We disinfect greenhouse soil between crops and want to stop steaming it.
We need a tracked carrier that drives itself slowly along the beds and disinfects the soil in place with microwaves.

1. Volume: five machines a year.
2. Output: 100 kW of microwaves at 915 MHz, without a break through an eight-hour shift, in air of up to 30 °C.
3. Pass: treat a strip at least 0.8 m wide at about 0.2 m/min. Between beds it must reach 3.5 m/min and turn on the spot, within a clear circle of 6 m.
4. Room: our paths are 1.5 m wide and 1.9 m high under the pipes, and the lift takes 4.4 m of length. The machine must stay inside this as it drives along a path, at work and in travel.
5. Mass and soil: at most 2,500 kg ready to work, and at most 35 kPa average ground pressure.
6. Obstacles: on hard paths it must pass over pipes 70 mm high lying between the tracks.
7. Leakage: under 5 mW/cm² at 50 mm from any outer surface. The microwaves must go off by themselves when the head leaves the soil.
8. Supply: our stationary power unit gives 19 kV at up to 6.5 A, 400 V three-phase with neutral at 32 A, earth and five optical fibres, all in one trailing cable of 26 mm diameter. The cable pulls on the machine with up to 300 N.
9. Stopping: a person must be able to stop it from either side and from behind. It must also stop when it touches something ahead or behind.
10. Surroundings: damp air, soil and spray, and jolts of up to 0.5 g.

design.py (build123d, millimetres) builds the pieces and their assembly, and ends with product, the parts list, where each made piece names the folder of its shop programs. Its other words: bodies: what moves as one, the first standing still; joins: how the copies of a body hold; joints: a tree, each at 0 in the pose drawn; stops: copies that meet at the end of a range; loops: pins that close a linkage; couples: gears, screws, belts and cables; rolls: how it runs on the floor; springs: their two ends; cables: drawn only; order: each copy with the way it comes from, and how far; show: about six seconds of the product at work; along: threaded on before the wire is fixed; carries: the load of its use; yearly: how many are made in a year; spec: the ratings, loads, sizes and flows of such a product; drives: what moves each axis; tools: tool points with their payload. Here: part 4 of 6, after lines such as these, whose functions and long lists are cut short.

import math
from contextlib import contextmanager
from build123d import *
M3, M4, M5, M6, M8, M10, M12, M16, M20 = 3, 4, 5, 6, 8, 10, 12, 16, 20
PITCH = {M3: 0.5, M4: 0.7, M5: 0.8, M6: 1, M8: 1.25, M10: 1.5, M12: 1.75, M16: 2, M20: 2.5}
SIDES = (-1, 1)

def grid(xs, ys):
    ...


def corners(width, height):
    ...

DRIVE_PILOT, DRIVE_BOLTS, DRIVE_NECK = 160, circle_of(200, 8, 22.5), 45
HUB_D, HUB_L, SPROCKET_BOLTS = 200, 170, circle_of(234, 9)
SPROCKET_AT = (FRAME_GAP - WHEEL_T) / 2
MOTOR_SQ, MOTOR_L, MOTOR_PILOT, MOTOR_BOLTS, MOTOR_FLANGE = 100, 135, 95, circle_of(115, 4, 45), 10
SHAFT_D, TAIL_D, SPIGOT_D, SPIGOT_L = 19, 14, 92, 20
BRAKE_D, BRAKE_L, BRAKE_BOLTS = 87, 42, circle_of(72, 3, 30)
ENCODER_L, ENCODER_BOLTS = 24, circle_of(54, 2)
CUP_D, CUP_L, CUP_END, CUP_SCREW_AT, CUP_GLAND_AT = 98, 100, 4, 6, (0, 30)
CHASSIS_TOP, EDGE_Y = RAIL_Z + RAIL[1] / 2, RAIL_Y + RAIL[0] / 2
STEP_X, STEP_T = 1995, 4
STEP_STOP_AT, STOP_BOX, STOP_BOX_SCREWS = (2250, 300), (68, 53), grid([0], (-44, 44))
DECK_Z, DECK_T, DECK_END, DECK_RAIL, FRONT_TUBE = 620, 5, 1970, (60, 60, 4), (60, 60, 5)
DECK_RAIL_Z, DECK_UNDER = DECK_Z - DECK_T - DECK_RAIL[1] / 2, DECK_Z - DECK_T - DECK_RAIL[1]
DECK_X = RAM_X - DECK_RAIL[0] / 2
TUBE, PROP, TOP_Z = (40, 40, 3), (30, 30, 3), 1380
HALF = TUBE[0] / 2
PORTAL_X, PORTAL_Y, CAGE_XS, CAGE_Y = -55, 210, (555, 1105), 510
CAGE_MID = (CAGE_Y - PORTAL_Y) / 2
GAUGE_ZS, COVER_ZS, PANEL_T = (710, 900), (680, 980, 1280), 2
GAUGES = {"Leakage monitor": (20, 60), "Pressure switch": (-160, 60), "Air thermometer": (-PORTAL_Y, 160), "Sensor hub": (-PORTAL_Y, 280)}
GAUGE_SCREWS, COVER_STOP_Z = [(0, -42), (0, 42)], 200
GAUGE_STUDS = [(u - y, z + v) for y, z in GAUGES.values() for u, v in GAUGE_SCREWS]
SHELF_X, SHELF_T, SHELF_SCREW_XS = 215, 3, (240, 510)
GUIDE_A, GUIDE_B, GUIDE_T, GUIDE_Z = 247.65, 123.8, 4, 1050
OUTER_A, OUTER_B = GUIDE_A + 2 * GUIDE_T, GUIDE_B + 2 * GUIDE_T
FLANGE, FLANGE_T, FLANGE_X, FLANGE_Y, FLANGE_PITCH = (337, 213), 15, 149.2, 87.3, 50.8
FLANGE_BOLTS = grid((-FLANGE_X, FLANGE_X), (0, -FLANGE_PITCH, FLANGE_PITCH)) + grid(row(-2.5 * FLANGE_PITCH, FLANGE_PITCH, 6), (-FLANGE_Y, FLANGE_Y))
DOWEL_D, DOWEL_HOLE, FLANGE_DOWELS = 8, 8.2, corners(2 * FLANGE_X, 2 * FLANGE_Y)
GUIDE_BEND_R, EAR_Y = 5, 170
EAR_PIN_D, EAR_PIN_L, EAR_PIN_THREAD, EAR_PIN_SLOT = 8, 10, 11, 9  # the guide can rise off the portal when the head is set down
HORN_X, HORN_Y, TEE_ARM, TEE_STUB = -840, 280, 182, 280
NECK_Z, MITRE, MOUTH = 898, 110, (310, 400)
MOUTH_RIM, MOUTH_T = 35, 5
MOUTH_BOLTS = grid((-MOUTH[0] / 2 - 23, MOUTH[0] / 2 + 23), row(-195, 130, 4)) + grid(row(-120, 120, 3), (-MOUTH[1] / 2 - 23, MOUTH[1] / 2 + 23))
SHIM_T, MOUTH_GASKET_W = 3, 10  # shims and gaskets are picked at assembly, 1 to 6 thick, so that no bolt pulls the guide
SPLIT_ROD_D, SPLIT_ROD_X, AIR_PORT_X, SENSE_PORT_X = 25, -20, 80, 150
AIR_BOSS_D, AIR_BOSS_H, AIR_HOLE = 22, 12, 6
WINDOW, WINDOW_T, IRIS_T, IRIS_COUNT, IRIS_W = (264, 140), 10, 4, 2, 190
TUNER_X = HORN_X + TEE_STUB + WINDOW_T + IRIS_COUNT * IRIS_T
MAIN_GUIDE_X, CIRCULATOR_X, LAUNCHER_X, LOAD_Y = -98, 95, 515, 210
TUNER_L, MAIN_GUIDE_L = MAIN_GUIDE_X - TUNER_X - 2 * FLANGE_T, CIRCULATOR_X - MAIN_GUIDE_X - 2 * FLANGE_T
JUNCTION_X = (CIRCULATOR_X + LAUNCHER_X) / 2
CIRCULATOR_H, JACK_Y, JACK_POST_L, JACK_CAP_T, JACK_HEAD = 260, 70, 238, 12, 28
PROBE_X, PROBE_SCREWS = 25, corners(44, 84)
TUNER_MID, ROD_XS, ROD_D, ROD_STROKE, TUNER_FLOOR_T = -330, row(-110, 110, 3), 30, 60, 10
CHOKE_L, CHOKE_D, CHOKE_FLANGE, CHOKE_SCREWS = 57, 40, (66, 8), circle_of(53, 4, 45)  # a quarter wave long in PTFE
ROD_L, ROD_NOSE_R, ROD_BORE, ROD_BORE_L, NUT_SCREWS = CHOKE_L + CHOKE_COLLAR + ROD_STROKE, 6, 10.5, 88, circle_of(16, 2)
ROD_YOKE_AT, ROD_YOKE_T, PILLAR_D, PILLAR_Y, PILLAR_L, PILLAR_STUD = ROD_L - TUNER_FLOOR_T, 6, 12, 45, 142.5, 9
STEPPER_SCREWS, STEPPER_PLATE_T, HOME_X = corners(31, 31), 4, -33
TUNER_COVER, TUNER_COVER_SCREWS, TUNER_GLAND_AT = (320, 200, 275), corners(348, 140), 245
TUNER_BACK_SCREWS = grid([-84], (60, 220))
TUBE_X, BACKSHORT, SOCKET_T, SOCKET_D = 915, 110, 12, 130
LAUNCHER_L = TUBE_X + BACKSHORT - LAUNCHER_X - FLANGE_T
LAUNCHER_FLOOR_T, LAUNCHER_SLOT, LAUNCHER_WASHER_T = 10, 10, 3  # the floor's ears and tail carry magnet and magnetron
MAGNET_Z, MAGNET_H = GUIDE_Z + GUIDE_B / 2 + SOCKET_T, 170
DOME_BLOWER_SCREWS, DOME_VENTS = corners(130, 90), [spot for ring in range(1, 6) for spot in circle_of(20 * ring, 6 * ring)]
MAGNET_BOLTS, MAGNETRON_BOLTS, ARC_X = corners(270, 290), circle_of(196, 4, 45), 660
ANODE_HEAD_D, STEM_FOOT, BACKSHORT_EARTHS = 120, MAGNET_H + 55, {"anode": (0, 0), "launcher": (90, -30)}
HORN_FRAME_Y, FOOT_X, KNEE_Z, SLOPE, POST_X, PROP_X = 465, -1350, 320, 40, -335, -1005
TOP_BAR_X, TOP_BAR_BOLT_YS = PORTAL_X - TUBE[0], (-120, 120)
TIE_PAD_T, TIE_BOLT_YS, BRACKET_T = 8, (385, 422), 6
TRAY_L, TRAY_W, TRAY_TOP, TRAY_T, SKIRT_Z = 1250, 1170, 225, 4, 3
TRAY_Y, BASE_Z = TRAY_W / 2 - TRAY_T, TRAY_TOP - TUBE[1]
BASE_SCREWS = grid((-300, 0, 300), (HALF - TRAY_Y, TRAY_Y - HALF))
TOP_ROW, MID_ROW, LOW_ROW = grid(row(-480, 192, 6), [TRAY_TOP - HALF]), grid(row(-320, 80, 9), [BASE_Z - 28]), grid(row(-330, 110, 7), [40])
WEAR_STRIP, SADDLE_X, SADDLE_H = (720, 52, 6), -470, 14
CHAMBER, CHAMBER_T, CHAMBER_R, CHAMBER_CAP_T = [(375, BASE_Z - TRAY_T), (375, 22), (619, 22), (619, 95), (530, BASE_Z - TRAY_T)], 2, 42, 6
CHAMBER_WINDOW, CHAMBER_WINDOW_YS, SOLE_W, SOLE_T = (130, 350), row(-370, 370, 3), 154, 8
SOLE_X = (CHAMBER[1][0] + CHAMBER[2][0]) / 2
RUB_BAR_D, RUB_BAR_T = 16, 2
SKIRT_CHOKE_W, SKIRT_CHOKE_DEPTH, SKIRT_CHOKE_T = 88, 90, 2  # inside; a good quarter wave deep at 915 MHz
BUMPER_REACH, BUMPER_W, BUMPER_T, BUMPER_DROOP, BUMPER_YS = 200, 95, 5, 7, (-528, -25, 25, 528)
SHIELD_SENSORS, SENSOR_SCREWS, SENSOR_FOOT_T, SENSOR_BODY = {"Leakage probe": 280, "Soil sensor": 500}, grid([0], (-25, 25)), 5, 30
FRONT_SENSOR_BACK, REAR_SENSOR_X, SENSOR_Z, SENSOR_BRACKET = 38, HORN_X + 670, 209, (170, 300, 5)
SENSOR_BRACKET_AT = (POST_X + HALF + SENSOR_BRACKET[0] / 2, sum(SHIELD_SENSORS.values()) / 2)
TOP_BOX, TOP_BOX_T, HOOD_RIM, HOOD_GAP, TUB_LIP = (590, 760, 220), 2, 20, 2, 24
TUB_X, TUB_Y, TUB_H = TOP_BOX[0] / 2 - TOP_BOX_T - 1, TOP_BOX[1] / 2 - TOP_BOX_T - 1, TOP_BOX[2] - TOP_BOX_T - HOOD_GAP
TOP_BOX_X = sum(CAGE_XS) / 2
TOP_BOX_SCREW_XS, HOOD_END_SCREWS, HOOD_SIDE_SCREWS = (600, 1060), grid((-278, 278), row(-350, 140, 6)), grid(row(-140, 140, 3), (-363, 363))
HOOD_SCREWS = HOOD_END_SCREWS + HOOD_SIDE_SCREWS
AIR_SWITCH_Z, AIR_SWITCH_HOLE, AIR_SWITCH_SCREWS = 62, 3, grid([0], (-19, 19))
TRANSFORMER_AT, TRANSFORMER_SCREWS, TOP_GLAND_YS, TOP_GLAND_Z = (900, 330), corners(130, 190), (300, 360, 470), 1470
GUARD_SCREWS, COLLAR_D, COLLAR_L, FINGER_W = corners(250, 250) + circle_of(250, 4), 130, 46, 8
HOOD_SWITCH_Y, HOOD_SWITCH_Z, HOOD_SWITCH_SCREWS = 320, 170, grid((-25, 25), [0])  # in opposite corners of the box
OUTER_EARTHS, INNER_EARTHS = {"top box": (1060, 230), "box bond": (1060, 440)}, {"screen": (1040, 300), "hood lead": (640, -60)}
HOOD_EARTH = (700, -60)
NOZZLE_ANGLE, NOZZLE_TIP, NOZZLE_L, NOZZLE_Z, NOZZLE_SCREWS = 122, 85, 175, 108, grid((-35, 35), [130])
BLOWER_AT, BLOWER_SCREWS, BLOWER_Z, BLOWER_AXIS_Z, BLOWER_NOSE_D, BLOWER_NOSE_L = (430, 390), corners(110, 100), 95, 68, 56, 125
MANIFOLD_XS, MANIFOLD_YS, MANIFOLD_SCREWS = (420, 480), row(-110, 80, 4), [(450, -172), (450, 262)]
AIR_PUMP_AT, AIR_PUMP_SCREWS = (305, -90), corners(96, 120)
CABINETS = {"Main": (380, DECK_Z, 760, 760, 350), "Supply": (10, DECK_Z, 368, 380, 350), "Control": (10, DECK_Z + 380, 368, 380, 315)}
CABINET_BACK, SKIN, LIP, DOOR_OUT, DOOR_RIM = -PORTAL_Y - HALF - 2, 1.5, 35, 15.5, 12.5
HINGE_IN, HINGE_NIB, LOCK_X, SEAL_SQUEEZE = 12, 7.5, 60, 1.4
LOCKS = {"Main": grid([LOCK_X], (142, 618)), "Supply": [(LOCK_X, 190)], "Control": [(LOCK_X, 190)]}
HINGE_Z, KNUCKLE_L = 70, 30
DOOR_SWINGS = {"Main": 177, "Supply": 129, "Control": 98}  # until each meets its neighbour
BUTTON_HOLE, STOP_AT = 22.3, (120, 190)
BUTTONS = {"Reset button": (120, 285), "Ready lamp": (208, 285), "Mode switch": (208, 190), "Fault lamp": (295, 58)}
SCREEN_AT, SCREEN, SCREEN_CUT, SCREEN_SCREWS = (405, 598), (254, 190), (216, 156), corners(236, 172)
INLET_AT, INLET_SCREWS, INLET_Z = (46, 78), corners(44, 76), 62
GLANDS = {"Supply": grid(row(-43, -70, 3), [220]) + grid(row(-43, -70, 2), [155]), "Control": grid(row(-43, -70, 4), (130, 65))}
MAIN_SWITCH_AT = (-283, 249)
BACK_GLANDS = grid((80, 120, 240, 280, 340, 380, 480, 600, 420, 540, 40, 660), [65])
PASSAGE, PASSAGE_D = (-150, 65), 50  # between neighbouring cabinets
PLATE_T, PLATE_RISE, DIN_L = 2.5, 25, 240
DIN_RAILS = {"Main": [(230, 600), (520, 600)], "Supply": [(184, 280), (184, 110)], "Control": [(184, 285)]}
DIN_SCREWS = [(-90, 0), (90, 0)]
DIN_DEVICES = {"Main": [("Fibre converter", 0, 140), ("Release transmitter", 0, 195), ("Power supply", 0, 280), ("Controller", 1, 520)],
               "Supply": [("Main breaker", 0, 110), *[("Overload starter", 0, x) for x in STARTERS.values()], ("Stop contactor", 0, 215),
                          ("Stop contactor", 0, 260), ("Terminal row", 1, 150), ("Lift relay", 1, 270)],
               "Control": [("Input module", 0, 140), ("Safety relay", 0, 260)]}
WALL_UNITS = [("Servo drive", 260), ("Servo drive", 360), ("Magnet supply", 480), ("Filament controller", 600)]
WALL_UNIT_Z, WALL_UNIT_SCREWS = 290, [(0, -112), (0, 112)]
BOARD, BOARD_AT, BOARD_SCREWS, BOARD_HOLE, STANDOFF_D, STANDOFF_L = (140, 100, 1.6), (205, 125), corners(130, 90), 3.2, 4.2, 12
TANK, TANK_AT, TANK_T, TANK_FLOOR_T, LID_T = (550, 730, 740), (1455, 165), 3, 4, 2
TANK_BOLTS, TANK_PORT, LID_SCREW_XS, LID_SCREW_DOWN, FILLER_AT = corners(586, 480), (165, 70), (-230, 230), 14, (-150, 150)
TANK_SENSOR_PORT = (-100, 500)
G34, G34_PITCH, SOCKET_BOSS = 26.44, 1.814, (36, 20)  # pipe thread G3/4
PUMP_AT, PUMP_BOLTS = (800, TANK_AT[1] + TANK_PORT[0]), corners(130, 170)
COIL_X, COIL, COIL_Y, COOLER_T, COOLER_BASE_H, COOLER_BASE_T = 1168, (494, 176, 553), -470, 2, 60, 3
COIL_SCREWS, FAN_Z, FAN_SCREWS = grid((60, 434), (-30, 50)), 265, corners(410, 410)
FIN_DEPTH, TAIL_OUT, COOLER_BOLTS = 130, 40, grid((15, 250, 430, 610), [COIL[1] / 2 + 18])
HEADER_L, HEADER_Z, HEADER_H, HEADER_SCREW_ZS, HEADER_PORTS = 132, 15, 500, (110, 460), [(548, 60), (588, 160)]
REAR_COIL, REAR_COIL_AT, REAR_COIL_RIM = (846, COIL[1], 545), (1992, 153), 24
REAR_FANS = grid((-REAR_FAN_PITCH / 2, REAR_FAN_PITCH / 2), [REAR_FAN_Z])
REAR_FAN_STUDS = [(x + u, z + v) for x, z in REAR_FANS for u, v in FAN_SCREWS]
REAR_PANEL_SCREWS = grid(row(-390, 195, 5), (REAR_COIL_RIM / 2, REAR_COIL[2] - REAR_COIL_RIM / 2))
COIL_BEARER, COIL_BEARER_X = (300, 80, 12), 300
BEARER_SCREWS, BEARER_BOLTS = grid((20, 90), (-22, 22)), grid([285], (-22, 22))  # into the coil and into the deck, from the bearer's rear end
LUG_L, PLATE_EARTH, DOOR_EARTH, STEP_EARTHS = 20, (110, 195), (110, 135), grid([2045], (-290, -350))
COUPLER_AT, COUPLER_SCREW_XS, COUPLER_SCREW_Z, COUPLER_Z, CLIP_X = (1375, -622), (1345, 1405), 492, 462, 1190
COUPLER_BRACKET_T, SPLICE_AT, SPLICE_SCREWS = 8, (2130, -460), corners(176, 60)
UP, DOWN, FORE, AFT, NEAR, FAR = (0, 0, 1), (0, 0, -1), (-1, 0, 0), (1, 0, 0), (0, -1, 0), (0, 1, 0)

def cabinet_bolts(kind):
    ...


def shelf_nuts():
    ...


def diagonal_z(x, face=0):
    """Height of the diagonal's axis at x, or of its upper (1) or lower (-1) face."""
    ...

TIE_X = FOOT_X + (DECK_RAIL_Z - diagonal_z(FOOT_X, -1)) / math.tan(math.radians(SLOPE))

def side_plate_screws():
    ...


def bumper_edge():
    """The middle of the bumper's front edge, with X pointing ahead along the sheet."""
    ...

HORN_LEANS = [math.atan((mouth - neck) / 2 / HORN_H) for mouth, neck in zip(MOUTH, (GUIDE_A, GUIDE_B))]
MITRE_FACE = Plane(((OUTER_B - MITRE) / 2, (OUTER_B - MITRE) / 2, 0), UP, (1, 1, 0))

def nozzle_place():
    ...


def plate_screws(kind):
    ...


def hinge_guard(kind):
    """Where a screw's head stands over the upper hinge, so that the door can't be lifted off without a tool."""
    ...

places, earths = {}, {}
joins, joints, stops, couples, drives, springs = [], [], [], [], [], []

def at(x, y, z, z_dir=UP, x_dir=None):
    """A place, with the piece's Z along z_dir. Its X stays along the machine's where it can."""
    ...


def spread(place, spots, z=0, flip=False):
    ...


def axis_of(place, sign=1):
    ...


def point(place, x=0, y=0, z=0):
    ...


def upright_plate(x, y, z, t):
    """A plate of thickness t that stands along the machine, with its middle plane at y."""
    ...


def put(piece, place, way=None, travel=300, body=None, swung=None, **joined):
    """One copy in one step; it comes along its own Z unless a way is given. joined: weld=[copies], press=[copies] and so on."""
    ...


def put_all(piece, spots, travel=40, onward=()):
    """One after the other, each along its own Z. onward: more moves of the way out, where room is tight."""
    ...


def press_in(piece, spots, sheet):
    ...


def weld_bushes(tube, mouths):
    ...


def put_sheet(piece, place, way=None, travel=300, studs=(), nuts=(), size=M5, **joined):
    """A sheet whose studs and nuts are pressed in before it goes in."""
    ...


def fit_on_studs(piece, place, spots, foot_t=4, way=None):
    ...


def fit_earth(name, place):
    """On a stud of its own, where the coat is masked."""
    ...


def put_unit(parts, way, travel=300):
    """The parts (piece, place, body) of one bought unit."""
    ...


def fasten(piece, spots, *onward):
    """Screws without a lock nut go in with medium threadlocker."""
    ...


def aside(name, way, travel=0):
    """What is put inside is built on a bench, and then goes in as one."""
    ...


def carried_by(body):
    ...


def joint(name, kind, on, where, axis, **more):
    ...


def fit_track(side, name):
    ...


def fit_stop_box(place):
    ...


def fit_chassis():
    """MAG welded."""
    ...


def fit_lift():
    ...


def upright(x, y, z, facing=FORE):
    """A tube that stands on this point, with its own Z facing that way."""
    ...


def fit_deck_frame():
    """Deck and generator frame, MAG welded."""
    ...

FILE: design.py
def fit_horn_frame():
    """MAG welded, and bolted to the deck and to the portal."""
    tray_z, slope, saddle = TRAY_TOP - HALF, Rot(0, -SLOPE, 0), at(HORN_X + SADDLE_X, HALF - TRAY_Y, TRAY_TOP)
    with aside("horn frame", FORE, 600):
        sides = [put("Near tray tube", at(HORN_X, HALF - TRAY_Y, tray_z))]
        front = put("Tray front tube", at(FOOT_X, 0, tray_z, UP, FAR), weld=sides)
        rear = put("Tray cross tube", at(POST_X, 0, tray_z, UP, FAR), weld=sides)
        sides.append(put("Far tray tube", at(HORN_X, TRAY_Y - HALF, tray_z), weld=[front, rear]))
        weld_bushes(front, [at(FOOT_X, y, TRAY_TOP) for y in BUMPER_YS])
        weld_bushes(sides[0], [saddle])
        for side, tube in zip(SIDES, sides):
            put("Sensor bracket", at(SENSOR_BRACKET_AT[0], side * SENSOR_BRACKET_AT[1], SENSOR_Z), AFT, weld=[rear])
            weld_bushes(tube, [at(HORN_X + x, side * TRAY_Y, z, (0, side, 0)) for x, z in TOP_ROW])
            weld_bushes(tube, [at(HORN_X + x, y, BASE_Z, DOWN) for x, y in BASE_SCREWS if y * side > 0])
        ties, diagonals = [], []
        for side in SIDES:
            y = side * HORN_FRAME_Y
            foot = put("Diagonal foot", upright(FOOT_X, y, TRAY_TOP), UP, weld=[front])
            lower = put("Lower post", upright(POST_X, y, TRAY_TOP), UP, weld=[rear])
            ties.append(put("Tie", at(TIE_X, y, DECK_RAIL_Z), weld=[lower]))
            put("Tie pad", at(DECK_X, y, DECK_RAIL_Z, FORE, (0, side, 0)), AFT, weld=ties[-1:])
            upper = put("Upper post", upright(POST_X, y, DECK_RAIL_Z + HALF), UP, weld=ties[-1:])
            diagonals.append(put("Diagonal", at(FOOT_X, y, KNEE_Z) * slope, UP, weld=[foot, ties[-1], upper]))
            prop = put("Horn prop", upright(PROP_X, y, diagonal_z(PROP_X, 1)), UP, weld=diagonals[-1:])
            bracket_z = NECK_Z - FLANGE_T - SHIM_T - BRACKET_T * (side > 0)
            put("Horn bracket", at(HORN_X, side * HORN_Y, bracket_z, (0, 0, side)), UP, weld=[prop])
        put("Cross bar", at(POST_X, 0, DECK_RAIL_Z, UP, FAR), travel=900, weld=ties)
        put("Cross bar", at(POST_X, 0, diagonal_z(POST_X)) * slope * Rot(0, 0, 90), weld=diagonals)
        bar = put("Top bar", at(TOP_BAR_X, 0, TOP_Z - HALF, UP, FAR), weld=diagonals)
        for y in TOP_BAR_BOLT_YS:
            put("Short sleeve", at(TOP_BAR_X - HALF, y, TOP_Z - HALF, AFT), weld=[bar])
        for side, tube in zip(SIDES, sides):
            put("Frame plug", at(TOP_BAR_X, side * (HORN_FRAME_Y + HALF), TOP_Z - HALF, (0, side, 0)), press=[bar])
            put("Frame plug", at(FOOT_X - HALF, side * (TRAY_Y - HALF), tray_z, FORE), press=[tube])
            put("Frame plug", at(POST_X + HALF, side * (TRAY_Y - HALF), tray_z, AFT), press=[tube])
        fit_shield()
        fit_footed("Cable saddle", saddle, "Cap screw M6x20", [(0, 0)], SADDLE_H)
    tie_ys = [side * y for side in SIDES for y in TIE_BOLT_YS]
    fasten("Bolt M10x90", [at(DECK_X - TIE_PAD_T, y, DECK_RAIL_Z, FORE) for y in tie_ys])
    put_all("Lock nut M10", [at(DECK_X + DECK_RAIL[0], y, DECK_RAIL_Z, AFT) for y in tie_ys])
    for y in TOP_BAR_BOLT_YS:
        front, rear = at(TOP_BAR_X - HALF, y, TOP_Z - HALF, FORE), at(PORTAL_X + HALF, y, TOP_Z - HALF, AFT)
        put_all("Washer M10", [front, rear])
        fasten("Bolt M10x100", [front * Pos(0, 0, 2)])
        put("Lock nut M10", rear * Pos(0, 0, 2), travel=40)


def sensor_place(end, y):
    """Looking down, at the front (-1) or the rear (1)."""
    if end > 0:
        return at(REAR_SENSOR_X, y, SENSOR_Z, DOWN, FORE)
    return at(FOOT_X, y, TRAY_TOP) * bumper_edge() * Pos(-FRONT_SENSOR_BACK, 0, 0) * Rot(180, 0, 0)


def fit_shield():
    base = at(HORN_X, 0, BASE_Z)
    nuts = [place for side in SIDES for place in spread(base * Pos(0, side * HORN_Y), MOUTH_BOLTS, -TRAY_T, flip=True)]
    nuts += [at(HORN_X + x, side * (TRAY_Y - TRAY_T), z, (0, -side, 0)) for side in SIDES for x, z in MID_ROW]
    put_sheet("Base plate", base, DOWN, nuts=nuts, size=M6)
    fasten("Button screw M6x10", spread(base, BASE_SCREWS, -TRAY_T, flip=True))
    bend = CHAMBER_R + CHAMBER_T
    reach = (bend + RUB_BAR_D / 2) * math.cos(math.radians(45))
    for end in SIDES:
        middle = at(HORN_X, 0, 0, (0, -end, 0), (end, 0, 0))
        with aside(f"absorber {end:+}", DOWN, 300):  # TIG welded
            chamber = put("Absorber chamber", middle)
            put("Rub bar", middle * Pos(CHAMBER[2][0] - bend + reach, CHAMBER[2][1] + bend - reach, 0), DOWN, weld=[chamber])
            put("Chamber cap", middle * Pos(0, 0, -TRAY_Y), axis_of(middle, -1), weld=[chamber])
            put("Chamber cap", middle * Pos(0, 0, TRAY_Y - CHAMBER_CAP_T), weld=[chamber])
            sole = at(HORN_X + end * SOLE_X, 0, CHAMBER[1][1] + CHAMBER_T + SOLE_T / 2, UP, FAR)
            edge = [HORN_X + end * (SOLE_X - SOLE_W / 2), 0, CHAMBER[1][1] + CHAMBER_T]
            put("Chamber sole", sole, swung={"at": edge, "axis": [0, -end, 0], "angle": 70}, rests=[chamber])
            put("Slate filling", middle, "poured")
    for side in SIDES:
        put("Side plate", upright_plate(HORN_X, side * (TRAY_Y + TRAY_T / 2), 0, TRAY_T), (0, side, 0))
        put("Skirt choke", at(HORN_X, side * TRAY_Y, 0, UP, (-side, 0, 0)), DOWN)
        put("Wear strip", upright_plate(HORN_X, side * (TRAY_Y - SKIRT_CHOKE_T - WEAR_STRIP[2] / 2), SKIRT_Z + WEAR_STRIP[1] / 2, WEAR_STRIP[2]), DOWN)
        for x, z in side_plate_screws():
            fasten("Cap screw M6x12" if (x, z) in MID_ROW + LOW_ROW else "Cap screw M6x10", [at(HORN_X + x, side * TRAY_W / 2, z, (0, side, 0))])
    nose = at(FOOT_X, 0, TRAY_TOP)
    bumper = put("Bumper", nose, FORE)
    fasten("Cap screw M6x12", spread(nose, grid([0], BUMPER_YS), BUMPER_T))
    edge = nose * bumper_edge()
    put("Safety edge", edge, list(edge.x_axis.direction), glue=[bumper])
    for piece, y in SHIELD_SENSORS.items():
        for end, side in grid(SIDES, SIDES):
            fit_footed(piece, sensor_place(end, side * y), "Cap screw M5x10", SENSOR_SCREWS, SENSOR_FOOT_T)


def fit_dowels(tapped_flange, back, piece="Dowel 8x24"):
    """Driven from behind into the two upper or outer corners. What joins this flange hangs on them while its bolts are started."""
    for place in sorted(spread(back, FLANGE_DOWELS), key=lambda p: (round(p.position.Z), round(abs(p.position.Y))))[2:]:
        put(piece, place, axis_of(place, -1), 45, press=[tapped_flange])


def weld_guide(kind, x0, x1, length, flanges, floor_t=GUIDE_T, wall_studs=(), roof_studs=(), end_studs=(), dowels="Dowel 8x24"):
    """A straight length of guide from four plates and its flanges, TIG welded from outside, and then faced."""
    x = x0 + FLANGE_T + length / 2
    floor = put(f"{kind} floor", at(x, 0, GUIDE_Z - GUIDE_B / 2 - floor_t))
    walls = [put_sheet(f"{kind} wall", at(x, side * GUIDE_A / 2, GUIDE_Z, (0, side, 0)), studs=wall_studs * (side > 0), weld=[floor]) for side in SIDES]
    plates = [floor, *walls, put_sheet(f"{kind} roof", at(x, 0, GUIDE_Z + GUIDE_B / 2), studs=roof_studs, weld=walls)]
    backs = at(x0 + FLANGE_T, 0, GUIDE_Z, FORE), at(x1, 0, GUIDE_Z, AFT)
    ends = put(flanges[0], backs[0], weld=plates), put_sheet(flanges[1], backs[1], studs=end_studs, weld=plates)
    for piece, end, back in zip(flanges, ends, backs):
        if piece == "Tapped flange":
            fit_dowels(end, back, dowels)
    return at(x, 0, GUIDE_Z + OUTER_B / 2)


def fit_air_port(place, wall):
    put("Air boss", place, travel=30, weld=[wall])
    put("Air fitting", place * Pos(0, 0, AIR_BOSS_H), travel=20)


def fit_glands(spots, wall, *onward):
    put_all("Cable gland", spots)
    put_all("Gland nut", [place * Pos(0, 0, -wall) * Rot(180, 0, 0) for place in spots], 15, onward)

def fit_tuner():
    under = at(TUNER_MID, 0, GUIDE_Z - GUIDE_B / 2 - TUNER_FLOOR_T, DOWN)
    sites = [under * Pos(x, 0, 0) for x in ROD_XS]
    motor_at = PILLAR_L + STEPPER_PLATE_T
    with aside("tuner", [[-45, 0, 0], [0, 0, -25], [-1500, 0, 0]]):
        roof = weld_guide("Tuner", TUNER_X, MAIN_GUIDE_X - FLANGE_T, TUNER_L, ["Tapped flange", "Plain flange"], TUNER_FLOOR_T, dowels="Dowel 8x40")
        for x in (AIR_PORT_X, SENSE_PORT_X):
            fit_air_port(roof * Pos(x, 0, 0), "Tuner roof-1")
        bushes = put_all("Choke bush", sites)
        fasten("Cap screw M5x16", [place for site in sites for place in spread(site, CHOKE_SCREWS, CHOKE_FLANGE[1])])
        sleeves = [put("Choke sleeve", site * Pos(0, 0, -TUNER_FLOOR_T), travel=100, snap=[bush]) for site, bush in zip(sites, bushes)]
        pillars = [place for site in sites for place in spread(site, grid([0], (-PILLAR_Y, PILLAR_Y)))]
        put_all("Guide pillar", pillars, 100)
        nuts = []
        for k, (site, sleeve) in enumerate(zip(sites, sleeves), 1):
            with carried_by(f"tuner rod {k}"), aside(f"tuner rod {k}", DOWN, 200):
                put("Tuner rod", site * Pos(0, 0, ROD_YOKE_AT) * Rot(180, 0, 0))
                yoke = put("Rod yoke", site * Pos(0, 0, ROD_YOKE_AT))
                nuts.append(put("Stepper nut", site * Pos(0, 0, ROD_YOKE_AT + ROD_YOKE_T) * Rot(180, 0, 0), DOWN))
                heads = fasten("Cap screw M3x16", spread(site, NUT_SCREWS, ROD_YOKE_AT + ROD_YOKE_T + 3.5))
            joint(f"tuner rod {k}", "slide", "deck", point(site), UP, range=[0, ROD_STROKE])
            stops.append({"joint": f"tuner rod {k}", "at": 0, "between": [heads[0], f"Stepper body-{k}"]})
            stops.append({"joint": f"tuner rod {k}", "at": ROD_STROKE, "between": [yoke, sleeve]})
        with aside("tuner motors", DOWN, 200):
            put("Stepper plate", under * Pos(0, 0, PILLAR_L))
            for k, (site, nut) in enumerate(zip(sites, nuts), 1):
                face = site * Pos(0, 0, motor_at) * Rot(180, 0, 0)
                put("Home sensor", site * Pos(HOME_X, 0, motor_at))
                motor, screw = put_unit([("Stepper body", face), ("Stepper screw", face, f"tuner screw {k}")], DOWN)
                fasten("Cap screw M3x8", spread(face, STEPPER_SCREWS, STEPPER_PLATE_T))
                joint(f"tuner screw {k}", "hinge", "deck", point(site), UP)
                couples.append({"follows": f"tuner screw {k}", "drive": f"tuner rod {k}", "ratio": -180, "between": [screw, nut], "unit": True})
                # There is no brake: the Tr8 x 2 screw locks itself
                drives.append({"joint": f"tuner rod {k}", "by": [motor, screw], "rated": 150, "peak": 200, "speed": 8, "brake": True})
        fasten("Cap screw M6x12", [place * Pos(0, 0, motor_at) for place in pillars])
        fit_tuner_cover(under)
    bolts = spread(at(MAIN_GUIDE_X, 0, GUIDE_Z, FORE), FLANGE_BOLTS, FLANGE_T)
    for place in bolts[:6]:
        fasten("Bolt M10x30", [place], [-10, 0, 0], [0, math.copysign(150, place.position.Y), 0])
    fasten("Bolt M10x30", bolts[6:])


def fit_tuner_cover(under):
    x, _, z = point(under)
    with aside("tuner cover", DOWN, 300):
        screws = [under * at(side * (TUNER_COVER[0] / 2 + PANEL_T), *spot, (side, 0, 0)) for side in SIDES for spot in TUNER_BACK_SCREWS]
        cover = put_sheet("Tuner cover", under, nuts=[place * Pos(0, 0, -2 * PANEL_T) * Rot(180, 0, 0) for place in screws])
        front = at(x, PANEL_T - TUNER_COVER[1] / 2, z, NEAR)
        put("Tuner cover front", front, weld=[cover])
        fit_glands(spread(front, grid(ROD_XS, [-TUNER_GLAND_AT]), PANEL_T), PANEL_T)
    fasten("Cap screw M5x10", spread(under, TUNER_COVER_SCREWS, PANEL_T))
    put("Tuner cover back", under, FAR)
    fasten("Button screw M5x8", screws)


def bolt_circulator(port):
    for place in spread(port, FLANGE_BOLTS, FLANGE_T):
        fasten("Bolt M10x30", [place], [0, 0, math.copysign(150, round(place.position.Z - GUIDE_Z))])


def fit_generator():
    floor_top, backshort = GUIDE_Z - GUIDE_B / 2, at(TUBE_X + BACKSHORT, 0, GUIDE_Z, AFT)
    blower, probe = at(TUBE_X, OUTER_A / 2, GUIDE_Z, FAR), at((MAIN_GUIDE_X + CIRCULATOR_X) / 2 + PROBE_X, 0, GUIDE_Z + OUTER_B / 2)
    with aside("launcher", [[0, 0, 60], [-1500, 0, 0]]):
        weld_guide("Launcher", LAUNCHER_X, TUBE_X + BACKSHORT, LAUNCHER_L, ["Tapped flange", "Backshort"], LAUNCHER_FLOOR_T,
                   wall_studs=spread(blower, DOME_BLOWER_SCREWS, -GUIDE_T), end_studs=spread(backshort, BACKSHORT_EARTHS.values()))
        for name, spot in BACKSHORT_EARTHS.items():
            fit_earth(name, backshort * Pos(*spot, GUIDE_T))
        put("Arc detector", at(ARC_X, 0, MAGNET_Z))
    ears = spread(at(0, 0, floor_top), grid(CAGE_XS, (-EAR_Y, EAR_Y)))
    put_all("Heavy washer M6", ears)
    fasten("Cap screw M6x20", [ear * Pos(0, 0, LAUNCHER_WASHER_T) for ear in ears], [0, 0, 220])
    fit_on_studs("Dome blower", blower, DOME_BLOWER_SCREWS)
    put("Air filter", blower * Pos(0, 0, 48))
    with aside("isolator jack", UP, 100):
        put("Levelling foot", at(JUNCTION_X, JACK_Y, GUIDE_Z - CIRCULATOR_H / 2 - JACK_HEAD))
        put("Thin nut M12", at(JUNCTION_X, JACK_Y, DECK_Z + JACK_POST_L + JACK_CAP_T), DOWN, 100)
    with aside("isolator", [[-12, 0, 0], [0, 900, 0]]):
        put("Circulator", at(JUNCTION_X, 0, GUIDE_Z))
        port = at(JUNCTION_X, LOAD_Y, GUIDE_Z, NEAR)
        fit_dowels(put("Water load", at(JUNCTION_X, LOAD_Y, GUIDE_Z, FAR, FORE)), port * Pos(0, 0, -FLANGE_T))
        fasten("Bolt M10x30", spread(port, FLANGE_BOLTS, FLANGE_T))
    bolt_circulator(at(LAUNCHER_X, 0, GUIDE_Z, FORE))
    with aside("main guide", [[-12, 0, 0], [0, 0, 60], [-500, 0, 0]]):
        weld_guide("Main guide", MAIN_GUIDE_X, CIRCULATOR_X - FLANGE_T, MAIN_GUIDE_L, ["Tapped flange"] * 2, roof_studs=spread(probe, PROBE_SCREWS, -GUIDE_T))
        fit_on_studs("Power coupler", probe, PROBE_SCREWS)
    bolt_circulator(at(CIRCULATOR_X, 0, GUIDE_Z, AFT))
    put_all("Ear pin", spread(at(PORTAL_X, 0, floor_top - GUIDE_T), grid([0], (-EAR_Y, EAR_Y)), EAR_PIN_L), onward=[[0, 0, 190]])
    socket = at(TUBE_X, 0, MAGNET_Z)
    put("Socket ring", socket)
    put("Magnetron gasket", socket * Pos(0, 0, 8))
    put("Electromagnet", socket)
    fasten("Bolt M10x25", spread(socket, MAGNET_BOLTS, 12))
    put_unit([("Magnetron anode", socket), ("Magnetron dome", socket), ("Magnetron stem", socket)], UP, 500)  # one brazed vacuum tube
    fasten("Cap screw M8x25", spread(socket, MAGNETRON_BOLTS, MAGNET_H + 14))


def fit_top_box():
    """A welded tub with a gasketed hood, tight against microwaves and spray."""
    box, rails, floor = at(TOP_BOX_X, CAGE_MID, TOP_Z), at(0, 0, TOP_Z), at(0, 0, TOP_Z + TOP_BOX_T)
    transformer, guard, nozzle = floor * Pos(*TRANSFORMER_AT), floor * Pos(TUBE_X, 0), nozzle_place() * at(0, -NOZZLE_Z, 0, FAR)
    nozzle_screws, lip = [(u, -v) for u, v in NOZZLE_SCREWS], TUB_H - TOP_BOX_T
    switches = [box * at(end * (TUB_X - TOP_BOX_T), end * HOOD_SWITCH_Y, HOOD_SWITCH_Z, (-end, 0, 0), (0, -end, 0)) for end in SIDES]
    lugs = {**{name: rails * at(*spot, 0, DOWN, NEAR) for name, spot in OUTER_EARTHS.items()}, **{name: floor * Pos(*spot) for name, spot in INNER_EARTHS.items()}}
    seats = [(transformer, TRANSFORMER_SCREWS), (guard, GUARD_SCREWS), (nozzle, nozzle_screws), *[(switch, HOOD_SWITCH_SCREWS) for switch in switches],
             *[(lug, [(0, 0)]) for lug in lugs.values()]]
    with aside("top box", UP, 300):
        tub = put_sheet("Top box tub", box, studs=[place for seat in seats for place in spread(*seat, -TOP_BOX_T)], nuts=spread(box, HOOD_END_SCREWS, lip, flip=True))
        for side, piece in zip(SIDES, ("Top box near side", "Top box far side")):
            nuts = spread(box, [(x, y) for x, y in HOOD_SIDE_SCREWS if y * side > 0], lip, flip=True)
            put_sheet(piece, box * at(0, side * TUB_Y, 0, (0, -side, 0), (side, 0, 0)), (0, side, 0), nuts=nuts, weld=[tub])
        for end, switch in zip(SIDES, switches):
            fit_on_studs("Hood switch", switch, HOOD_SWITCH_SCREWS, way=[[-end * 80, 0, 0], [0, -end * 50, 0], [0, 0, 300]])
        air_switch = box * at(0, TOP_BOX_T - TUB_Y, AIR_SWITCH_Z, FAR)
        put("Air switch", air_switch)
        fasten("Button screw M5x8", spread(air_switch, AIR_SWITCH_SCREWS, -TOP_BOX_T, flip=True))
        for name, lug in lugs.items():
            fit_earth(name, lug)
    with aside("stem guard", UP, 300):
        foot = guard * Pos(0, 0, TOP_BOX_T - COLLAR_L)
        collar = put("Stem collar", foot, weld=[put("Stem guard", guard)])
        put("Finger strip", foot * Pos(0, 0, 1), DOWN, 40, glue=[collar])
    put_all("Lock nut M5", spread(guard, GUARD_SCREWS, TOP_BOX_T), 20)
    fasten("Cap screw M6x10", spread(rails, grid(TOP_BOX_SCREW_XS, (-PORTAL_Y, CAGE_Y)), TOP_BOX_T))
    fit_on_studs("Filament transformer", transformer, TRANSFORMER_SCREWS)
    put("Cathode nozzle", nozzle_place(), UP)
    put_all("Lock nut M5", spread(nozzle, nozzle_screws, 4), 20)
    fit_glands([at(TOP_BOX_X + TUB_X, y, TOP_GLAND_Z, AFT) for y in TOP_GLAND_YS], TOP_BOX_T, [-80, 0, 0], [0, 0, 300])
    put_sheet("Shelf", rails, nuts=spread(rails, shelf_nuts(), flip=True), size=M6)
    fasten("Button screw M6x10", spread(rails, grid(SHELF_SCREW_XS, (-PORTAL_Y, PORTAL_Y, CAGE_Y)), SHELF_T))
    blower = at(*BLOWER_AT, TOP_Z + SHELF_T)
    put("Blower", blower, [[-30, 0, 0], [0, 0, 300]])
    fasten("Cap screw M6x12", spread(blower, BLOWER_SCREWS, 4))
    put("Air filter", blower * at(0, 32, BLOWER_AXIS_Z, FAR))
    fit_footed("Air pump", at(*AIR_PUMP_AT, TOP_Z + SHELF_T), "Cap screw M6x12", AIR_PUMP_SCREWS)
    fit_footed("Water manifold", at(0, 0, TOP_Z + SHELF_T), "Cap screw M6x12", MANIFOLD_SCREWS)
    put("Hood gasket", box * Pos(0, 0, TUB_H), glue=[tub])
    hood, lug = box * Pos(0, 0, TOP_BOX[2]), at(*HOOD_EARTH, TOP_Z + TOP_BOX[2] - TOP_BOX_T, DOWN, FORE)
    with aside("hood", UP, 300):
        put_sheet("Top box hood", hood, studs=[lug * Pos(0, 0, -TOP_BOX_T)])
        fit_earth("hood", lug)
    fasten("Button screw M5x10", spread(hood, HOOD_SCREWS))


def fit_footed(piece, place, screw, spots, foot_t=4):
    put(piece, place)
    fasten(screw, spread(place, spots, foot_t))


def fit_panels():
    cover = at(TOP_BOX_X, CAGE_Y + HALF, COVER_ZS[1], FAR, FORE)
    put_sheet("Generator cover", cover, studs=spread(cover * Pos(0, COVER_STOP_Z), STOP_BOX_SCREWS))
    fit_stop_box(cover * Pos(0, COVER_STOP_Z, PANEL_T))
    fasten("Button screw M6x10", [at(x, CAGE_Y + HALF + PANEL_T, z, FAR) for x, z in grid(CAGE_XS, COVER_ZS)])
    plate = at(PORTAL_X - HALF, 0, sum(GAUGE_ZS) / 2, FORE, NEAR)
    put_sheet("Gauge plate", plate, studs=spread(plate, GAUGE_STUDS))
    fasten("Button screw M6x10", spread(plate, corners(2 * PORTAL_Y, GAUGE_ZS[1] - GAUGE_ZS[0]), PANEL_T))
    for piece, (y, z) in GAUGES.items():
        fit_on_studs(piece, plate * Pos(-y, z, PANEL_T), GAUGE_SCREWS, 3)


def bend_place(side):
    return at(HORN_X, side * HORN_Y, GUIDE_Z, (side, 0, 0), (0, side, 0))


def fit_head():
    """Horns, T-piece and bends, each TIG welded from outside, and then faced."""
    for side in SIDES:
        mouth = at(HORN_X, side * HORN_Y, BASE_Z + SHIM_T)
        for piece in ("Mouth shim", "Mouth gasket"):
            put(piece, mouth * Pos(0, 0, -SHIM_T), [[0, 0, 15], [60, 0, 0], [0, -side * 78, 0], [0, 0, 1400]])
        put("Bracket shim", at(HORN_X - FLANGE_X, side * HORN_Y, NECK_Z - FLANGE_T - SHIM_T))
        with aside(f"horn {side:+}", [[0, 0, 15], [60, 0, 0], [0, -side * 78, 0], [0, 0, 1400]]):
            rim = put("Mouth flange", mouth)
            panels = []
            for piece, turned, size, lean in (("Horn flank", 0, MOUTH[1], HORN_LEANS[1]), ("Horn face", 90, MOUTH[0], HORN_LEANS[0])):
                for angle in (turned, turned + 180):
                    place = mouth * Rot(0, 0, angle) * Pos(0, -size / 2, MOUTH_T) * Rot(90 - math.degrees(lean), 0, 0)
                    panels.append(put(piece, place, weld=[rim, *(panels[:2] if turned else [])]))
            put("Plain flange", at(HORN_X, side * HORN_Y, NECK_Z - FLANGE_T), weld=panels)
        fasten("Cap screw M6x20", spread(mouth, MOUTH_BOLTS, MOUTH_T), [0, 0, 80])
    tee, onto_dowels, necks = at(HORN_X, 0, GUIDE_Z), [[-30, 0, 0], [0, 0, 600]], []
    for k in range(IRIS_COUNT):
        put("Adjusting plate", at(TUNER_X - k * IRIS_T, 0, GUIDE_Z, FORE), onto_dowels)
    with aside("window", onto_dowels):
        put("Window frame", at(HORN_X + TEE_STUB, 0, GUIDE_Z, AFT))
        put("Window", at(HORN_X + TEE_STUB + WINDOW_T / 2, 0, GUIDE_Z, AFT))
    with aside("T-piece", [[-10, 0, 0], [0, 0, 600]]):
        floor = put("Tee floor", tee * Pos(0, 0, -OUTER_B / 2))
        front = put("Tee front", at(HORN_X - GUIDE_A / 2, 0, GUIDE_Z, FORE), weld=[floor])
        walls = [put("Tee corner", at(HORN_X, 0, GUIDE_Z, (0, 0, side)), UP, weld=[floor]) for side in SIDES]
        roof = put("Tee roof", tee * Pos(0, 0, GUIDE_B / 2), weld=[front, *walls])
        put("Plain flange", at(HORN_X + TEE_STUB - FLANGE_T, 0, GUIDE_Z, AFT), weld=[floor, roof, *walls])
        arms = [at(HORN_X, side * (TEE_ARM - FLANGE_T), GUIDE_Z, (0, side, 0)) for side in SIDES]
        for arm, wall in zip(arms, walls):
            put("Plain flange", arm, weld=[floor, roof, front, wall])
        put("Splitting rod", tee * Pos(SPLIT_ROD_X, 0, 0), AFT, 400)
        for end in SIDES:
            fasten("Bolt M8x20", [at(HORN_X + SPLIT_ROD_X, 0, GUIDE_Z + end * OUTER_B / 2, (0, 0, end))])
        fit_air_port(tee * Pos(AIR_PORT_X, 0, OUTER_B / 2), roof)
        for side, arm in zip(SIDES, arms):
            bend = bend_place(side)
            with aside(f"bend {side:+}", (0, side, 0), 300):
                cheeks = [put("Bend cheek", bend * Pos(0, 0, -OUTER_A / 2))]
                folded = [put(piece, bend, weld=cheeks) for piece in ("Bend back", "Bend throat")]
                cheeks.append(put("Bend cheek", bend * Pos(0, 0, GUIDE_A / 2), weld=folded))
                backs = at(HORN_X, side * (TEE_ARM + FLANGE_T), GUIDE_Z, (0, -side, 0)), at(HORN_X, side * HORN_Y, NECK_Z + FLANGE_T, DOWN)
                ends = [(put("Tapped flange", back, weld=cheeks + folded), back) for back in backs]
                fit_dowels(*ends[0])
                necks.append(ends[1])
                fit_air_port(bend * MITRE_FACE.location, folded[0])
            fasten("Bolt M10x30", spread(arm, FLANGE_BOLTS, flip=True))
    fasten("Bolt M10x50", spread(at(HORN_X + TEE_STUB, 0, GUIDE_Z, FORE), FLANGE_BOLTS, FLANGE_T))
    for side, end in zip(SIDES, necks):
        fit_dowels(*end)
        neck = at(HORN_X, side * HORN_Y, NECK_Z - FLANGE_T)
        fasten("Bolt M10x40", spread(neck, FLANGE_BOLTS[:3], -SHIM_T - BRACKET_T, flip=True))
        fasten("Bolt M10x30", spread(neck, FLANGE_BOLTS[3:6], flip=True), [60, 0, 0], [0, side * 400, 0])
        for u, v in FLANGE_BOLTS[6:]:
            fasten("Bolt M10x30", spread(neck, [(u, v)], flip=True), [0, math.copysign(60, v), 0])


def door_place(kind):
    x, z, _, _, depth = CABINETS[kind]
    return at(x, CABINET_BACK - depth, z, NEAR)


def fit_door(kind, hinges):
    face, body = door_place(kind), f"{kind.lower()} door"

    def behind(spots):
        return spread(face, spots, -SKIN, flip=True)

    with carried_by(body), aside(body, [[0, 0, 18], [0, -300, 0]]):
        door = put_sheet(f"{kind} door", face, studs=spread(face, [DOOR_EARTH] * (kind == "Supply"), flip=True))
        for place in hinges:
            put("Hinge socket half", place, AFT, weld=[door])
        put(f"{kind} seal", face, FAR, glue=[door])
        put_all("Lock body", spread(face, LOCKS[kind]))
        put_all("Lock nut", behind(LOCKS[kind]))
        locks = [f"{kind.lower()} lock {k + 1}" for k in range(len(LOCKS[kind]))]
        for lock, place in zip(locks, spread(face, LOCKS[kind])):
            cam = put("Lock cam", place, FAR, body=lock)  # insert and screwed-on tongue as one
            joint(lock, "hinge", body, point(place), NEAR, range=[0, 90], holds_by=[cam, f"{kind} shell-1"])
        if kind == "Main":
            screen = face * Pos(*SCREEN_AT)
            joins.append([*put_unit([("Touch panel", screen), ("Touch screen", screen * Pos(0, 0, 8.5))], NEAR), "glue"])
            fasten("Cap screw M4x8", spread(screen, SCREEN_SCREWS, -SKIN, flip=True))
        if kind == "Supply":
            inlet = face * Pos(*INLET_AT)
            put("Power inlet", inlet)
            fasten("Cap screw M5x12", spread(inlet, INLET_SCREWS, -SKIN, flip=True))
            for place in behind(grid((150, 250), [INLET_AT[1]])):
                put("Cable clip", place, glue=[door])
            fit_earth("door", *behind([DOOR_EARTH]))
            mouth = at(*point(inlet, -125, 0, INLET_Z), FORE, UP)
            put_unit([("Connector collar", mouth), ("Connector body", mouth)], FORE)
        if kind == "Control":
            put("Stop disc", face * Pos(*STOP_AT))
            put("Stop button", face * Pos(*STOP_AT, 1.5))
            for piece, spot in BUTTONS.items():
                put(piece, face * Pos(*spot))
            put_all("Contact block", behind([STOP_AT, *BUTTONS.values()]))
    fasten("Cap screw M6x10", spread(face, [hinge_guard(kind)], -DOOR_OUT))
    joint(body, "hinge", "deck", point(hinges[0]), UP, range=[0, DOOR_SWINGS[kind]], after=dict.fromkeys(locks, 90), holds_by="hand")


def fit_switchgear(kind, back):
    face = back * Pos(0, 0, PLATE_RISE)
    with aside(f"{kind.lower()} switchgear", [[0, -60, 0], [0, -500, 0]]):
        studs = [PLATE_EARTH] * (kind != "Control") + [(x, WALL_UNIT_Z + v) for _, x in WALL_UNITS for _, v in WALL_UNIT_SCREWS if kind == "Main"]
        nuts = [(x + u, y) for x, y in DIN_RAILS[kind] for u, _ in DIN_SCREWS]
        plate = put_sheet(f"{kind} mounting plate", back, studs=spread(face, studs, -PLATE_T), nuts=spread(face, nuts, -PLATE_T, flip=True))
        if kind != "Control":
            fit_earth(kind, face * Pos(*PLATE_EARTH))
        if kind == "Control":
            board = face * Pos(*BOARD_AT, STANDOFF_L - PLATE_T)
            press_in("Standoff", spread(board, BOARD_SCREWS, -STANDOFF_L), plate)
            fit_footed("Tuner board", board, "Cap screw M3x8", BOARD_SCREWS, BOARD[2])
        rails = put_all("DIN rail", spread(face, DIN_RAILS[kind]))
        fasten("Button screw M5x8", spread(face, nuts, 1))
        for piece, k, x in DIN_DEVICES[kind]:
            put(piece, face * Pos(x, DIN_RAILS[kind][k][1]), snap=[rails[k]])
        if kind == "Main":
            for piece, x in WALL_UNITS:
                fit_on_studs(piece, face * Pos(x, WALL_UNIT_Z), WALL_UNIT_SCREWS, 3)
    put_all("Lock nut M5", spread(back, plate_screws(kind), PLATE_T), 400)


def fit_cabinet(kind):
    """TIG welded, brushed and passivated."""
    # The welds also fill the relief slits at the lips' corners, which are drawn open
    x, z, width, height, depth = CABINETS[kind]
    corner = at(x, CABINET_BACK, z)
    floor, roof = ["Supply end"] * 2 if kind == "Supply" else [f"{kind} floor", f"{kind} roof"]
    hinges = [corner * Pos(width - HINGE_IN, DOOR_OUT - depth - HINGE_NIB, up) for up in (HINGE_Z, height - HINGE_Z)]
    guard = {"nuts": spread(door_place(kind), [hinge_guard(kind)], -DOOR_OUT - SKIN, flip=True), "size": M6}
    with aside(f"{kind.lower()} cabinet", NEAR, 500):
        walls = [put_sheet(f"{kind} shell", corner, studs=spread(at(x, CABINET_BACK, z, NEAR), plate_screws(kind)), **(guard if kind == "Main" else {}))]
        if kind != "Main":
            walls.append(put_sheet(f"{kind} side", corner, AFT, weld=walls, **guard))
        put(floor, corner, DOWN, weld=walls)
        put(roof, corner * Pos(width, 0, height) * Rot(0, 180, 0), UP, weld=walls)
        for place in hinges:
            put("Hinge pin half", place * Rot(0, 0, -90), NEAR, weld=walls[-1:])
        if kind == "Main":
            fit_glands([at(x + u, CABINET_BACK, z + v, FAR) for u, v in BACK_GLANDS], SKIN, [0, -100, 0], [20, 0, 0], [0, -400, 0])
        else:
            fit_glands([at(x, CABINET_BACK + u, z + v, FORE) for u, v in GLANDS[kind]], SKIN)
        fit_switchgear(kind, at(x, CABINET_BACK - SKIN, z, NEAR))
        if kind == "Supply":
            knob = corner * at(0, *MAIN_SWITCH_AT, FORE)
            put("Main switch", knob)
            put("Main switch body", knob * Pos(0, 0, -SKIN) * Rot(180, 0, 0), [[40, 0, 0], [0, -300, 0]])
    fasten("Bolt M8x16", spread(corner, cabinet_bolts(kind), SKIN), [0, 0, LIP], [0, -depth, 0])
    if kind == "Control":
        put_all("Lock nut M8", spread(corner, cabinet_bolts(kind), -SKIN, flip=True), 16, ([0, 0, -25], [0, -depth, 0]))
    if kind != "Main":
        put("Grommet", at(x + width - SKIN, CABINET_BACK + PASSAGE[0], z + PASSAGE[1], AFT), [[-60, 0, 0], [0, -400, 0]], snap=["Main shell-1"])
    return hinges


def fit_water_circuit():
    floor = at(*TANK_AT, DECK_Z)
    put("Water pump", at(*PUMP_AT, DECK_Z), FAR, 500)
    fasten("Bolt M8x20", spread(at(*PUMP_AT, DECK_Z), PUMP_BOLTS, 6))
    walls = [floor * Rot(0, 0, angle) * Pos(0, 0, TANK_FLOOR_T) for angle in (0, 180)]
    with aside("tank", AFT, 1200):  # TIG welded, watertight
        welded = [put("Tank floor", floor)]
        ports, pockets = ([wall * at(-TANK[0] / 2, *spot, FORE) for wall in walls] for spot in (TANK_PORT, TANK_SENSOR_PORT))
        for wall, *sockets in zip(walls, ports, pockets):
            nuts = [wall * at(x, TANK_T - TANK[1] / 2, TANK[2] - LID_SCREW_DOWN, FAR) for x in LID_SCREW_XS]
            welded.append(put_sheet("Tank wall", wall, travel=800, nuts=nuts, size=M6, weld=welded))
            for socket in sockets:
                put("Tank socket", socket, weld=welded[-1:])
        for piece, socket in zip(("Hose nipple", "Hose nipple", "Level switch", "Water thermometer"), ports + pockets):
            put(piece, socket * Pos(0, 0, SOCKET_BOSS[1]))
        top = walls[0] * Pos(0, 0, TANK[2] + 2 * LID_T)
        lid = put("Tank lid", top)
        for wall in walls:
            fasten("Button screw M6x10", [wall * at(x, -TANK[1] / 2 - LID_T, TANK[2] - LID_SCREW_DOWN, NEAR) for x in LID_SCREW_XS])
        put("Filler cap", top * Pos(*FILLER_AT), snap=[lid])
    fasten("Bolt M8x16", spread(floor, TANK_BOLTS, TANK_FLOOR_T))


def fit_fan(name, place):
    """It draws from round the tank, and blows outward through its coil."""
    motor = put_unit([("Fan frame", place), ("Fan impeller", place, name)], axis_of(place), 100)
    put_all("Lock nut M5", spread(place, FAN_SCREWS, 4), 20)
    joint(name, "hinge", "deck", point(place), axis_of(place))
    drives.append({"joint": name, "by": motor, "rated": 3.7, "peak": 7, "speed": 16800})


def fit_cooler():
    base = at(COIL_X, COIL_Y, DECK_Z)
    coil, skin = base * Pos(0, 0, COOLER_BASE_H), COIL[1] / 2 + COOLER_T
    fan = coil * at(COIL[0] / 2, skin, FAN_Z, FAR)
    with aside("dry cooler", NEAR, 400):
        put("Cooler coil", coil)
        put("Cooler base", base, DOWN)
        fasten("Cap screw M6x12", spread(coil, COIL_SCREWS, -COOLER_BASE_T, flip=True))
        put_sheet("Cooler casing", coil, travel=600, studs=spread(fan, FAN_SCREWS, -COOLER_T))
        fasten("Button screw M6x10", spread(coil, COIL_SCREWS, COIL[2] + COOLER_T))
        with aside("header cover", AFT, 200):
            cover = put("Header cover", coil)
            put("Header lid", coil * Pos(COIL[0], 0, HEADER_Z + HEADER_H), weld=[cover])
        for side in SIDES:
            fasten("Button screw M6x10", [coil * at(COIL[0] + 12, side * skin, z, (0, side, 0)) for z in HEADER_SCREW_ZS])
    fasten("Bolt M8x16", spread(base, COOLER_BOLTS, COOLER_BASE_T))
    fit_fan("cooler fan", fan)


def rear_coil_place():
    return at(*REAR_COIL_AT, DECK_Z + COIL_BEARER[2], UP, FAR)

def fit_rear_cooler():
    coil, t = rear_coil_place(), COIL_BEARER[2]
    panel = coil * at(0, REAR_COIL[1] / 2, 0, FAR, FORE)
    bearers = [coil * at(side * COIL_BEARER_X, -REAR_COIL[1] / 2, -t, UP, FAR) for side in SIDES]
    with aside("rear cooler", AFT, 500):
        put("Rear cooler coil", coil)
        for bearer in bearers:
            put("Rear cooler bearer", bearer, DOWN)
            fasten("Cap screw M6x20", spread(bearer, BEARER_SCREWS, flip=True))
        put_sheet("Rear cooler panel", panel, UP, 600, studs=spread(panel, REAR_FAN_STUDS))
        fasten("Button screw M6x10", spread(panel, REAR_PANEL_SCREWS, COOLER_T))
        for k, fan in enumerate(spread(panel, REAR_FANS, COOLER_T), 1):
            fit_fan(f"rear cooler fan {k}", fan)
    for bearer in bearers:
        fasten("Cap screw M8x25", spread(bearer, BEARER_BOLTS, t))


def fit_cable_entry():
    seat = at(*COUPLER_AT, COUPLER_Z)
    put("Coupler bracket", seat, NEAR)
    fasten("Cap screw M6x16", [at(x, -EDGE_Y - COUPLER_BRACKET_T, COUPLER_SCREW_Z, NEAR) for x in COUPLER_SCREW_XS])
    put("Cable coupler", seat, DOWN, 30)
    put("Coupler nut", seat * Pos(0, 0, COUPLER_BRACKET_T))
    fit_footed("Cable cleat", at(CLIP_X, -EDGE_Y, COUPLER_SCREW_Z, NEAR), "Cap screw M6x12", [(0, 0)], 6)
    fit_on_studs("Splice box", at(*SPLICE_AT, CHASSIS_TOP + STEP_T), SPLICE_SCREWS)
    for name, spot in zip(("strap", "chassis"), STEP_EARTHS):
        fit_earth(name, at(*spot, CHASSIS_TOP + STEP_T, UP, FORE))


fit_chassis()
fit_track(-1, "left")
fit_track(1, "right")
with carried_by("deck"):
    fit_deck_frame()
fit_lift()
with carried_by("deck"):
    fit_generator()
    fit_cooler()
    fit_water_circuit()
    fit_rear_cooler()
    fit_panels()
    fit_horn_frame()
    fit_tuner()
    fit_head()
    fit_top_box()
    for cabinet, cabinet_hinges in reversed([(kind, fit_cabinet(kind)) for kind in CABINETS]):
        fit_door(cabinet, cabinet_hinges)
fit_cable_entry()


# ---------------------------------------------------------------- list of pieces

S235, S355, C45, SS304 = "mild steel S235", "structural steel S355", "steel C45", "stainless steel 304"
AL5052, AL6061, DC01, GALVANISED = "aluminium 5052-H32", "aluminium 6061-T6", "steel DC01", "galvanised steel DX51D"
BLACK, BLUE, GREY, PALE, BRUSHED = "#17181b paint", "#1f5fae paint", "#9496a3 paint", "aluminium", "stainless steel"
WHEEL_DRIVE = "planetary wheel drive gearbox 800:1, 3500 N m"
SERVO = "servo motor 400 V, 1 kW, 3.2 N m, 3000 rpm, flange 100, with rear shaft"
BRAKE = "spring-applied brake 4 N m, 24 V, bore 14, 87 x 42"
ENCODER = "hollow-shaft encoder 5 V, 2048 lines, bore 14"
RAM = "electric linear actuator 24 V, 10000 N, 5 mm/s, stroke 150, self-locking, with Hall feedback and adjustable end switches"
BALL_BEARING, TAPER_BEARING = "ball bearing 6205-2RS C3, 25 x 52 x 15", "single-row tapered bearing 30205, bore 25, outside 52, 16.25 wide"
MAIN_SWITCH = "main switch 400 V, 32 A, four poles, for a hole of 22"
STEPPER = "NEMA 17 stepper motor with rear socket, 1 A, and lead screw Tr8 x 2 x 100"
MAGNETRON = "magnetron 915 MHz, 100 kW, 19 kV"
HINGE = "stainless weld-on bullet hinge 12 x 60"
LOCK = "quarter-turn cabinet lock, square 8"
TOUCH_PANEL = "touch panel 10 inch, 24 V"
CONNECTOR = "CEE connector 400 V, 63 A, 5 pole, IP67"
GLAND = "EMC cable gland M20 x 1.5 with locknut, cable 7 to 13"
FAN = "external-rotor fan motor 400 V, 1100 W, 2800 rpm, with thermal contact, impeller 400 and guard"
COUPLER = "hybrid cable coupler 21 kV, 400 V and five fibres, M50"


def made(material, finish, *names):
    return {name: {"folder": name.lower().replace(" ", "_"), "material": material, "finish": finish} for name in names}


def bought(name, material, finish, grams, *threads):
    return {"bought": name, "material": material, "finish": finish, "grams": grams, "threads": [t for group in threads for t in group]}


def threaded(d, z0, z1, spots=((0, 0),), plane=Plane.XY, male=False, pitch=None):
    return [{"male": male, "d": d, "pitch": pitch or PITCH[d], "from": point(plane.location, x, y, z0), "to": point(plane.location, x, y, z1)} for x, y in spots]


OPERATOR_THREAD = threaded(22, 0, -14, male=True, pitch=1.5)
SCREW_STANDARDS = {"Bolt": "ISO4017", "Cap screw": "ISO4762", "Button screw": "ISO7380"}
pieces = {
    **{name: {"bought": f"{SCREW_STANDARDS[kind]} {size}"} for name in places for kind, _, size in [name.rpartition(" ")] if kind in SCREW_STANDARDS},
    **made(S355, BLACK, "Inner track plate", "Outer track plate", "Track roof", "Belt skid", "Bulkhead", "Slide rail", "Idler hub", "Idler disc",
           "Drive rib", "Fork cheek", "Fork yoke", "Tension nut", "Spring pilot", "Pivot lug", "Pivot hanger", "Ram foot", "Ram lug"),
    **made(S235, BLACK, "Cross beam", "Beam pad", "Spine", "Ram beam", "Near chassis rail", "Far chassis rail", "Chassis cross tube", "Rear step",
           "Rest block", "Deck rail", "Deck cross tube"),
    **made(C45, BLACK, "Roller"),
    **made(C45, "zinc steel", "Roller axle", "Idler axle", "Tension screw"),
    **made("stainless steel 420", "ground steel", "Axle spacer"),
    **made("spring steel", BLACK, "Recoil spring"),
    **made("wear steel 450 HB", BLACK, "Sprocket"),
    **made("phosphor bronze", "bronze", "Pivot bush"),
    "Rubber belt": bought("rubber track belt 250 x 72 x 57, with steel cords and iron cores", "rubber", "black rubber", 78000),
    "Bearing inner ring": bought(BALL_BEARING, "bearing steel 100Cr6", "ground steel", 36),
    "Bearing outer ring": bought(BALL_BEARING, "bearing steel 100Cr6", "ground steel", 92),
    "Idler bearing cone": bought(TAPER_BEARING, "bearing steel 100Cr6", "ground steel", 100),
    "Idler bearing cup": bought(TAPER_BEARING, "bearing steel 100Cr6", "ground steel", 50),
    "Wheel seal": bought("rotary shaft seal 35 x 52 x 7, type AS, nbr", "rubber NBR", "black rubber", 18),
    "Thin nut M12": {"bought": "ISO4035 M12"},
    **{f"Dowel {size}": {"bought": f"ISO2338 {size}"} for size in ("8x24", "8x40", "10x24")},
    "Tail edge": bought("self-adhesive rubber safety switching edge, 8k2, 980 long", "rubber EPDM", "black rubber", 380),
    "Stop box": bought("emergency stop box 68 x 68 with lugs and two contacts, 24 V, IP65", "ABS", "yellow plastic", 130,
                       threaded(22, STOP_BOX[1], STOP_BOX[1] - 14, pitch=1.5)),
    "Cover seal": {"bought": "ORING 92x1.5"},
    "Lock nut M10": {"bought": "ISO7040 M10"},
    "Lock nut M16": {"bought": "ISO7040 M16"},
    "Heavy washer": bought("hardened washer DIN 6340 M8, 23 x 4", "steel", "zinc steel", 11),
    "Pivot pin": bought("shoulder screw ISO 7379 20 x 70, M16", "steel", "blackened steel", 270, threaded(M16, -70, -92, male=True)),
    "Ram pin": bought("shoulder screw ISO 7379 12 x 50, M10", "steel", "blackened steel", 68, threaded(M10, -50, -66, male=True)),
    "Rail plug": bought("ribbed tube plug 60 x 60", "LDPE", "black plastic", 20),
    "Drive spindle": bought(WHEEL_DRIVE, "steel", BLACK, 17000, threaded(M12, 0, 22, DRIVE_BOLTS), threaded(M8, -DRIVE_NECK, 20 - DRIVE_NECK, MOTOR_BOLTS)),
    "Drive hub": bought(WHEEL_DRIVE, "steel", BLACK, 18000, threaded(M12, SPROCKET_AT, SPROCKET_AT - 16, SPROCKET_BOLTS)),
    "Drive cap": bought(WHEEL_DRIVE, "steel", "zinc steel", 90),
    "Drive sun shaft": bought(WHEEL_DRIVE, "steel", "steel", 1400),
    "Drive bearing cone": bought(WHEEL_DRIVE, "steel", "steel", 1700),
    "Drive bearing cup": bought(WHEEL_DRIVE, "steel", "steel", 850),
    "Drive face seal": bought(WHEEL_DRIVE, "steel", "steel", 450),
    "Motor stator": bought(SERVO, "aluminium and steel", "black paint", 3600, threaded(M4, -MOTOR_L, 12 - MOTOR_L, BRAKE_BOLTS),
                           *[threaded(M4, k * SPIGOT_D / 2, k * (SPIGOT_D / 2 - 10), [(0, SPIGOT_L - CUP_SCREW_AT - MOTOR_L)], Plane.YZ) for k in SIDES]),
    "Motor rotor": bought(SERVO, "steel", "steel", 1600),
    "Brake body": bought(BRAKE, "steel", "zinc steel", 1000, threaded(M3, BRAKE_L, BRAKE_L - 9, ENCODER_BOLTS)),
    "Brake disc": bought(BRAKE, "steel", "steel", 120),
    "Encoder body": bought(ENCODER, "aluminium", "aluminium", 90),
    "Encoder hub": bought(ENCODER, "stainless steel", "steel", 40, threaded(M3, 13, TAIL_D / 2, [(0, ENCODER_L + 4)], Plane.YZ)),
    "Ram housing": bought(RAM, "aluminium and zinc", "black paint", 1901),
    "Ram motor": bought(RAM, "steel", "black paint", 1190),
    "Ram rod": bought(RAM, "stainless steel", "chrome", 1134),
    **made(AL6061, BLACK, "Brake cover"),
    "Set screw": {"bought": "ISO4026 M3x6"},
    "Clinch nut M5": {"bought": "CLINCH M5"},
    "Clinch nut M6": {"bought": "CLINCH M6", "material": "hardened stainless steel"},
    # The clinch nuts are held by a knurl and an undercut, and are drawn plain
    "Clinch nut M8": bought("self-clinching nut M8, for a hole of 10.5", "steel", "zinc steel", 3.6, threaded(M8, 5.5, -0.9)),
    "Clinch stud": {"bought": "STUD M5x15"},
    "Serrated washer": bought("serrated lock washer DIN 6798 A M5", "steel", "zinc steel", 0.4),
    "Earth lug": bought("crimp ring terminal M5, 4-6 mm2", "copper", "tin", 2),
    "Lock nut M5": {"bought": "ISO7040 M5"},
    "Lock nut M8": {"bought": "ISO7040 M8"},
    "Washer M10": {"bought": "ISO7089 M10"},
    "Heavy washer M6": bought("hardened washer DIN 6340 M6, 17 x 3", "steel", "zinc steel", 4.6),
    "Ear pin": bought("shoulder screw ISO 7379 8 x 10, M6", "steel", "blackened steel", 11, threaded(M6, -EAR_PIN_L, -EAR_PIN_L - EAR_PIN_THREAD, male=True)),
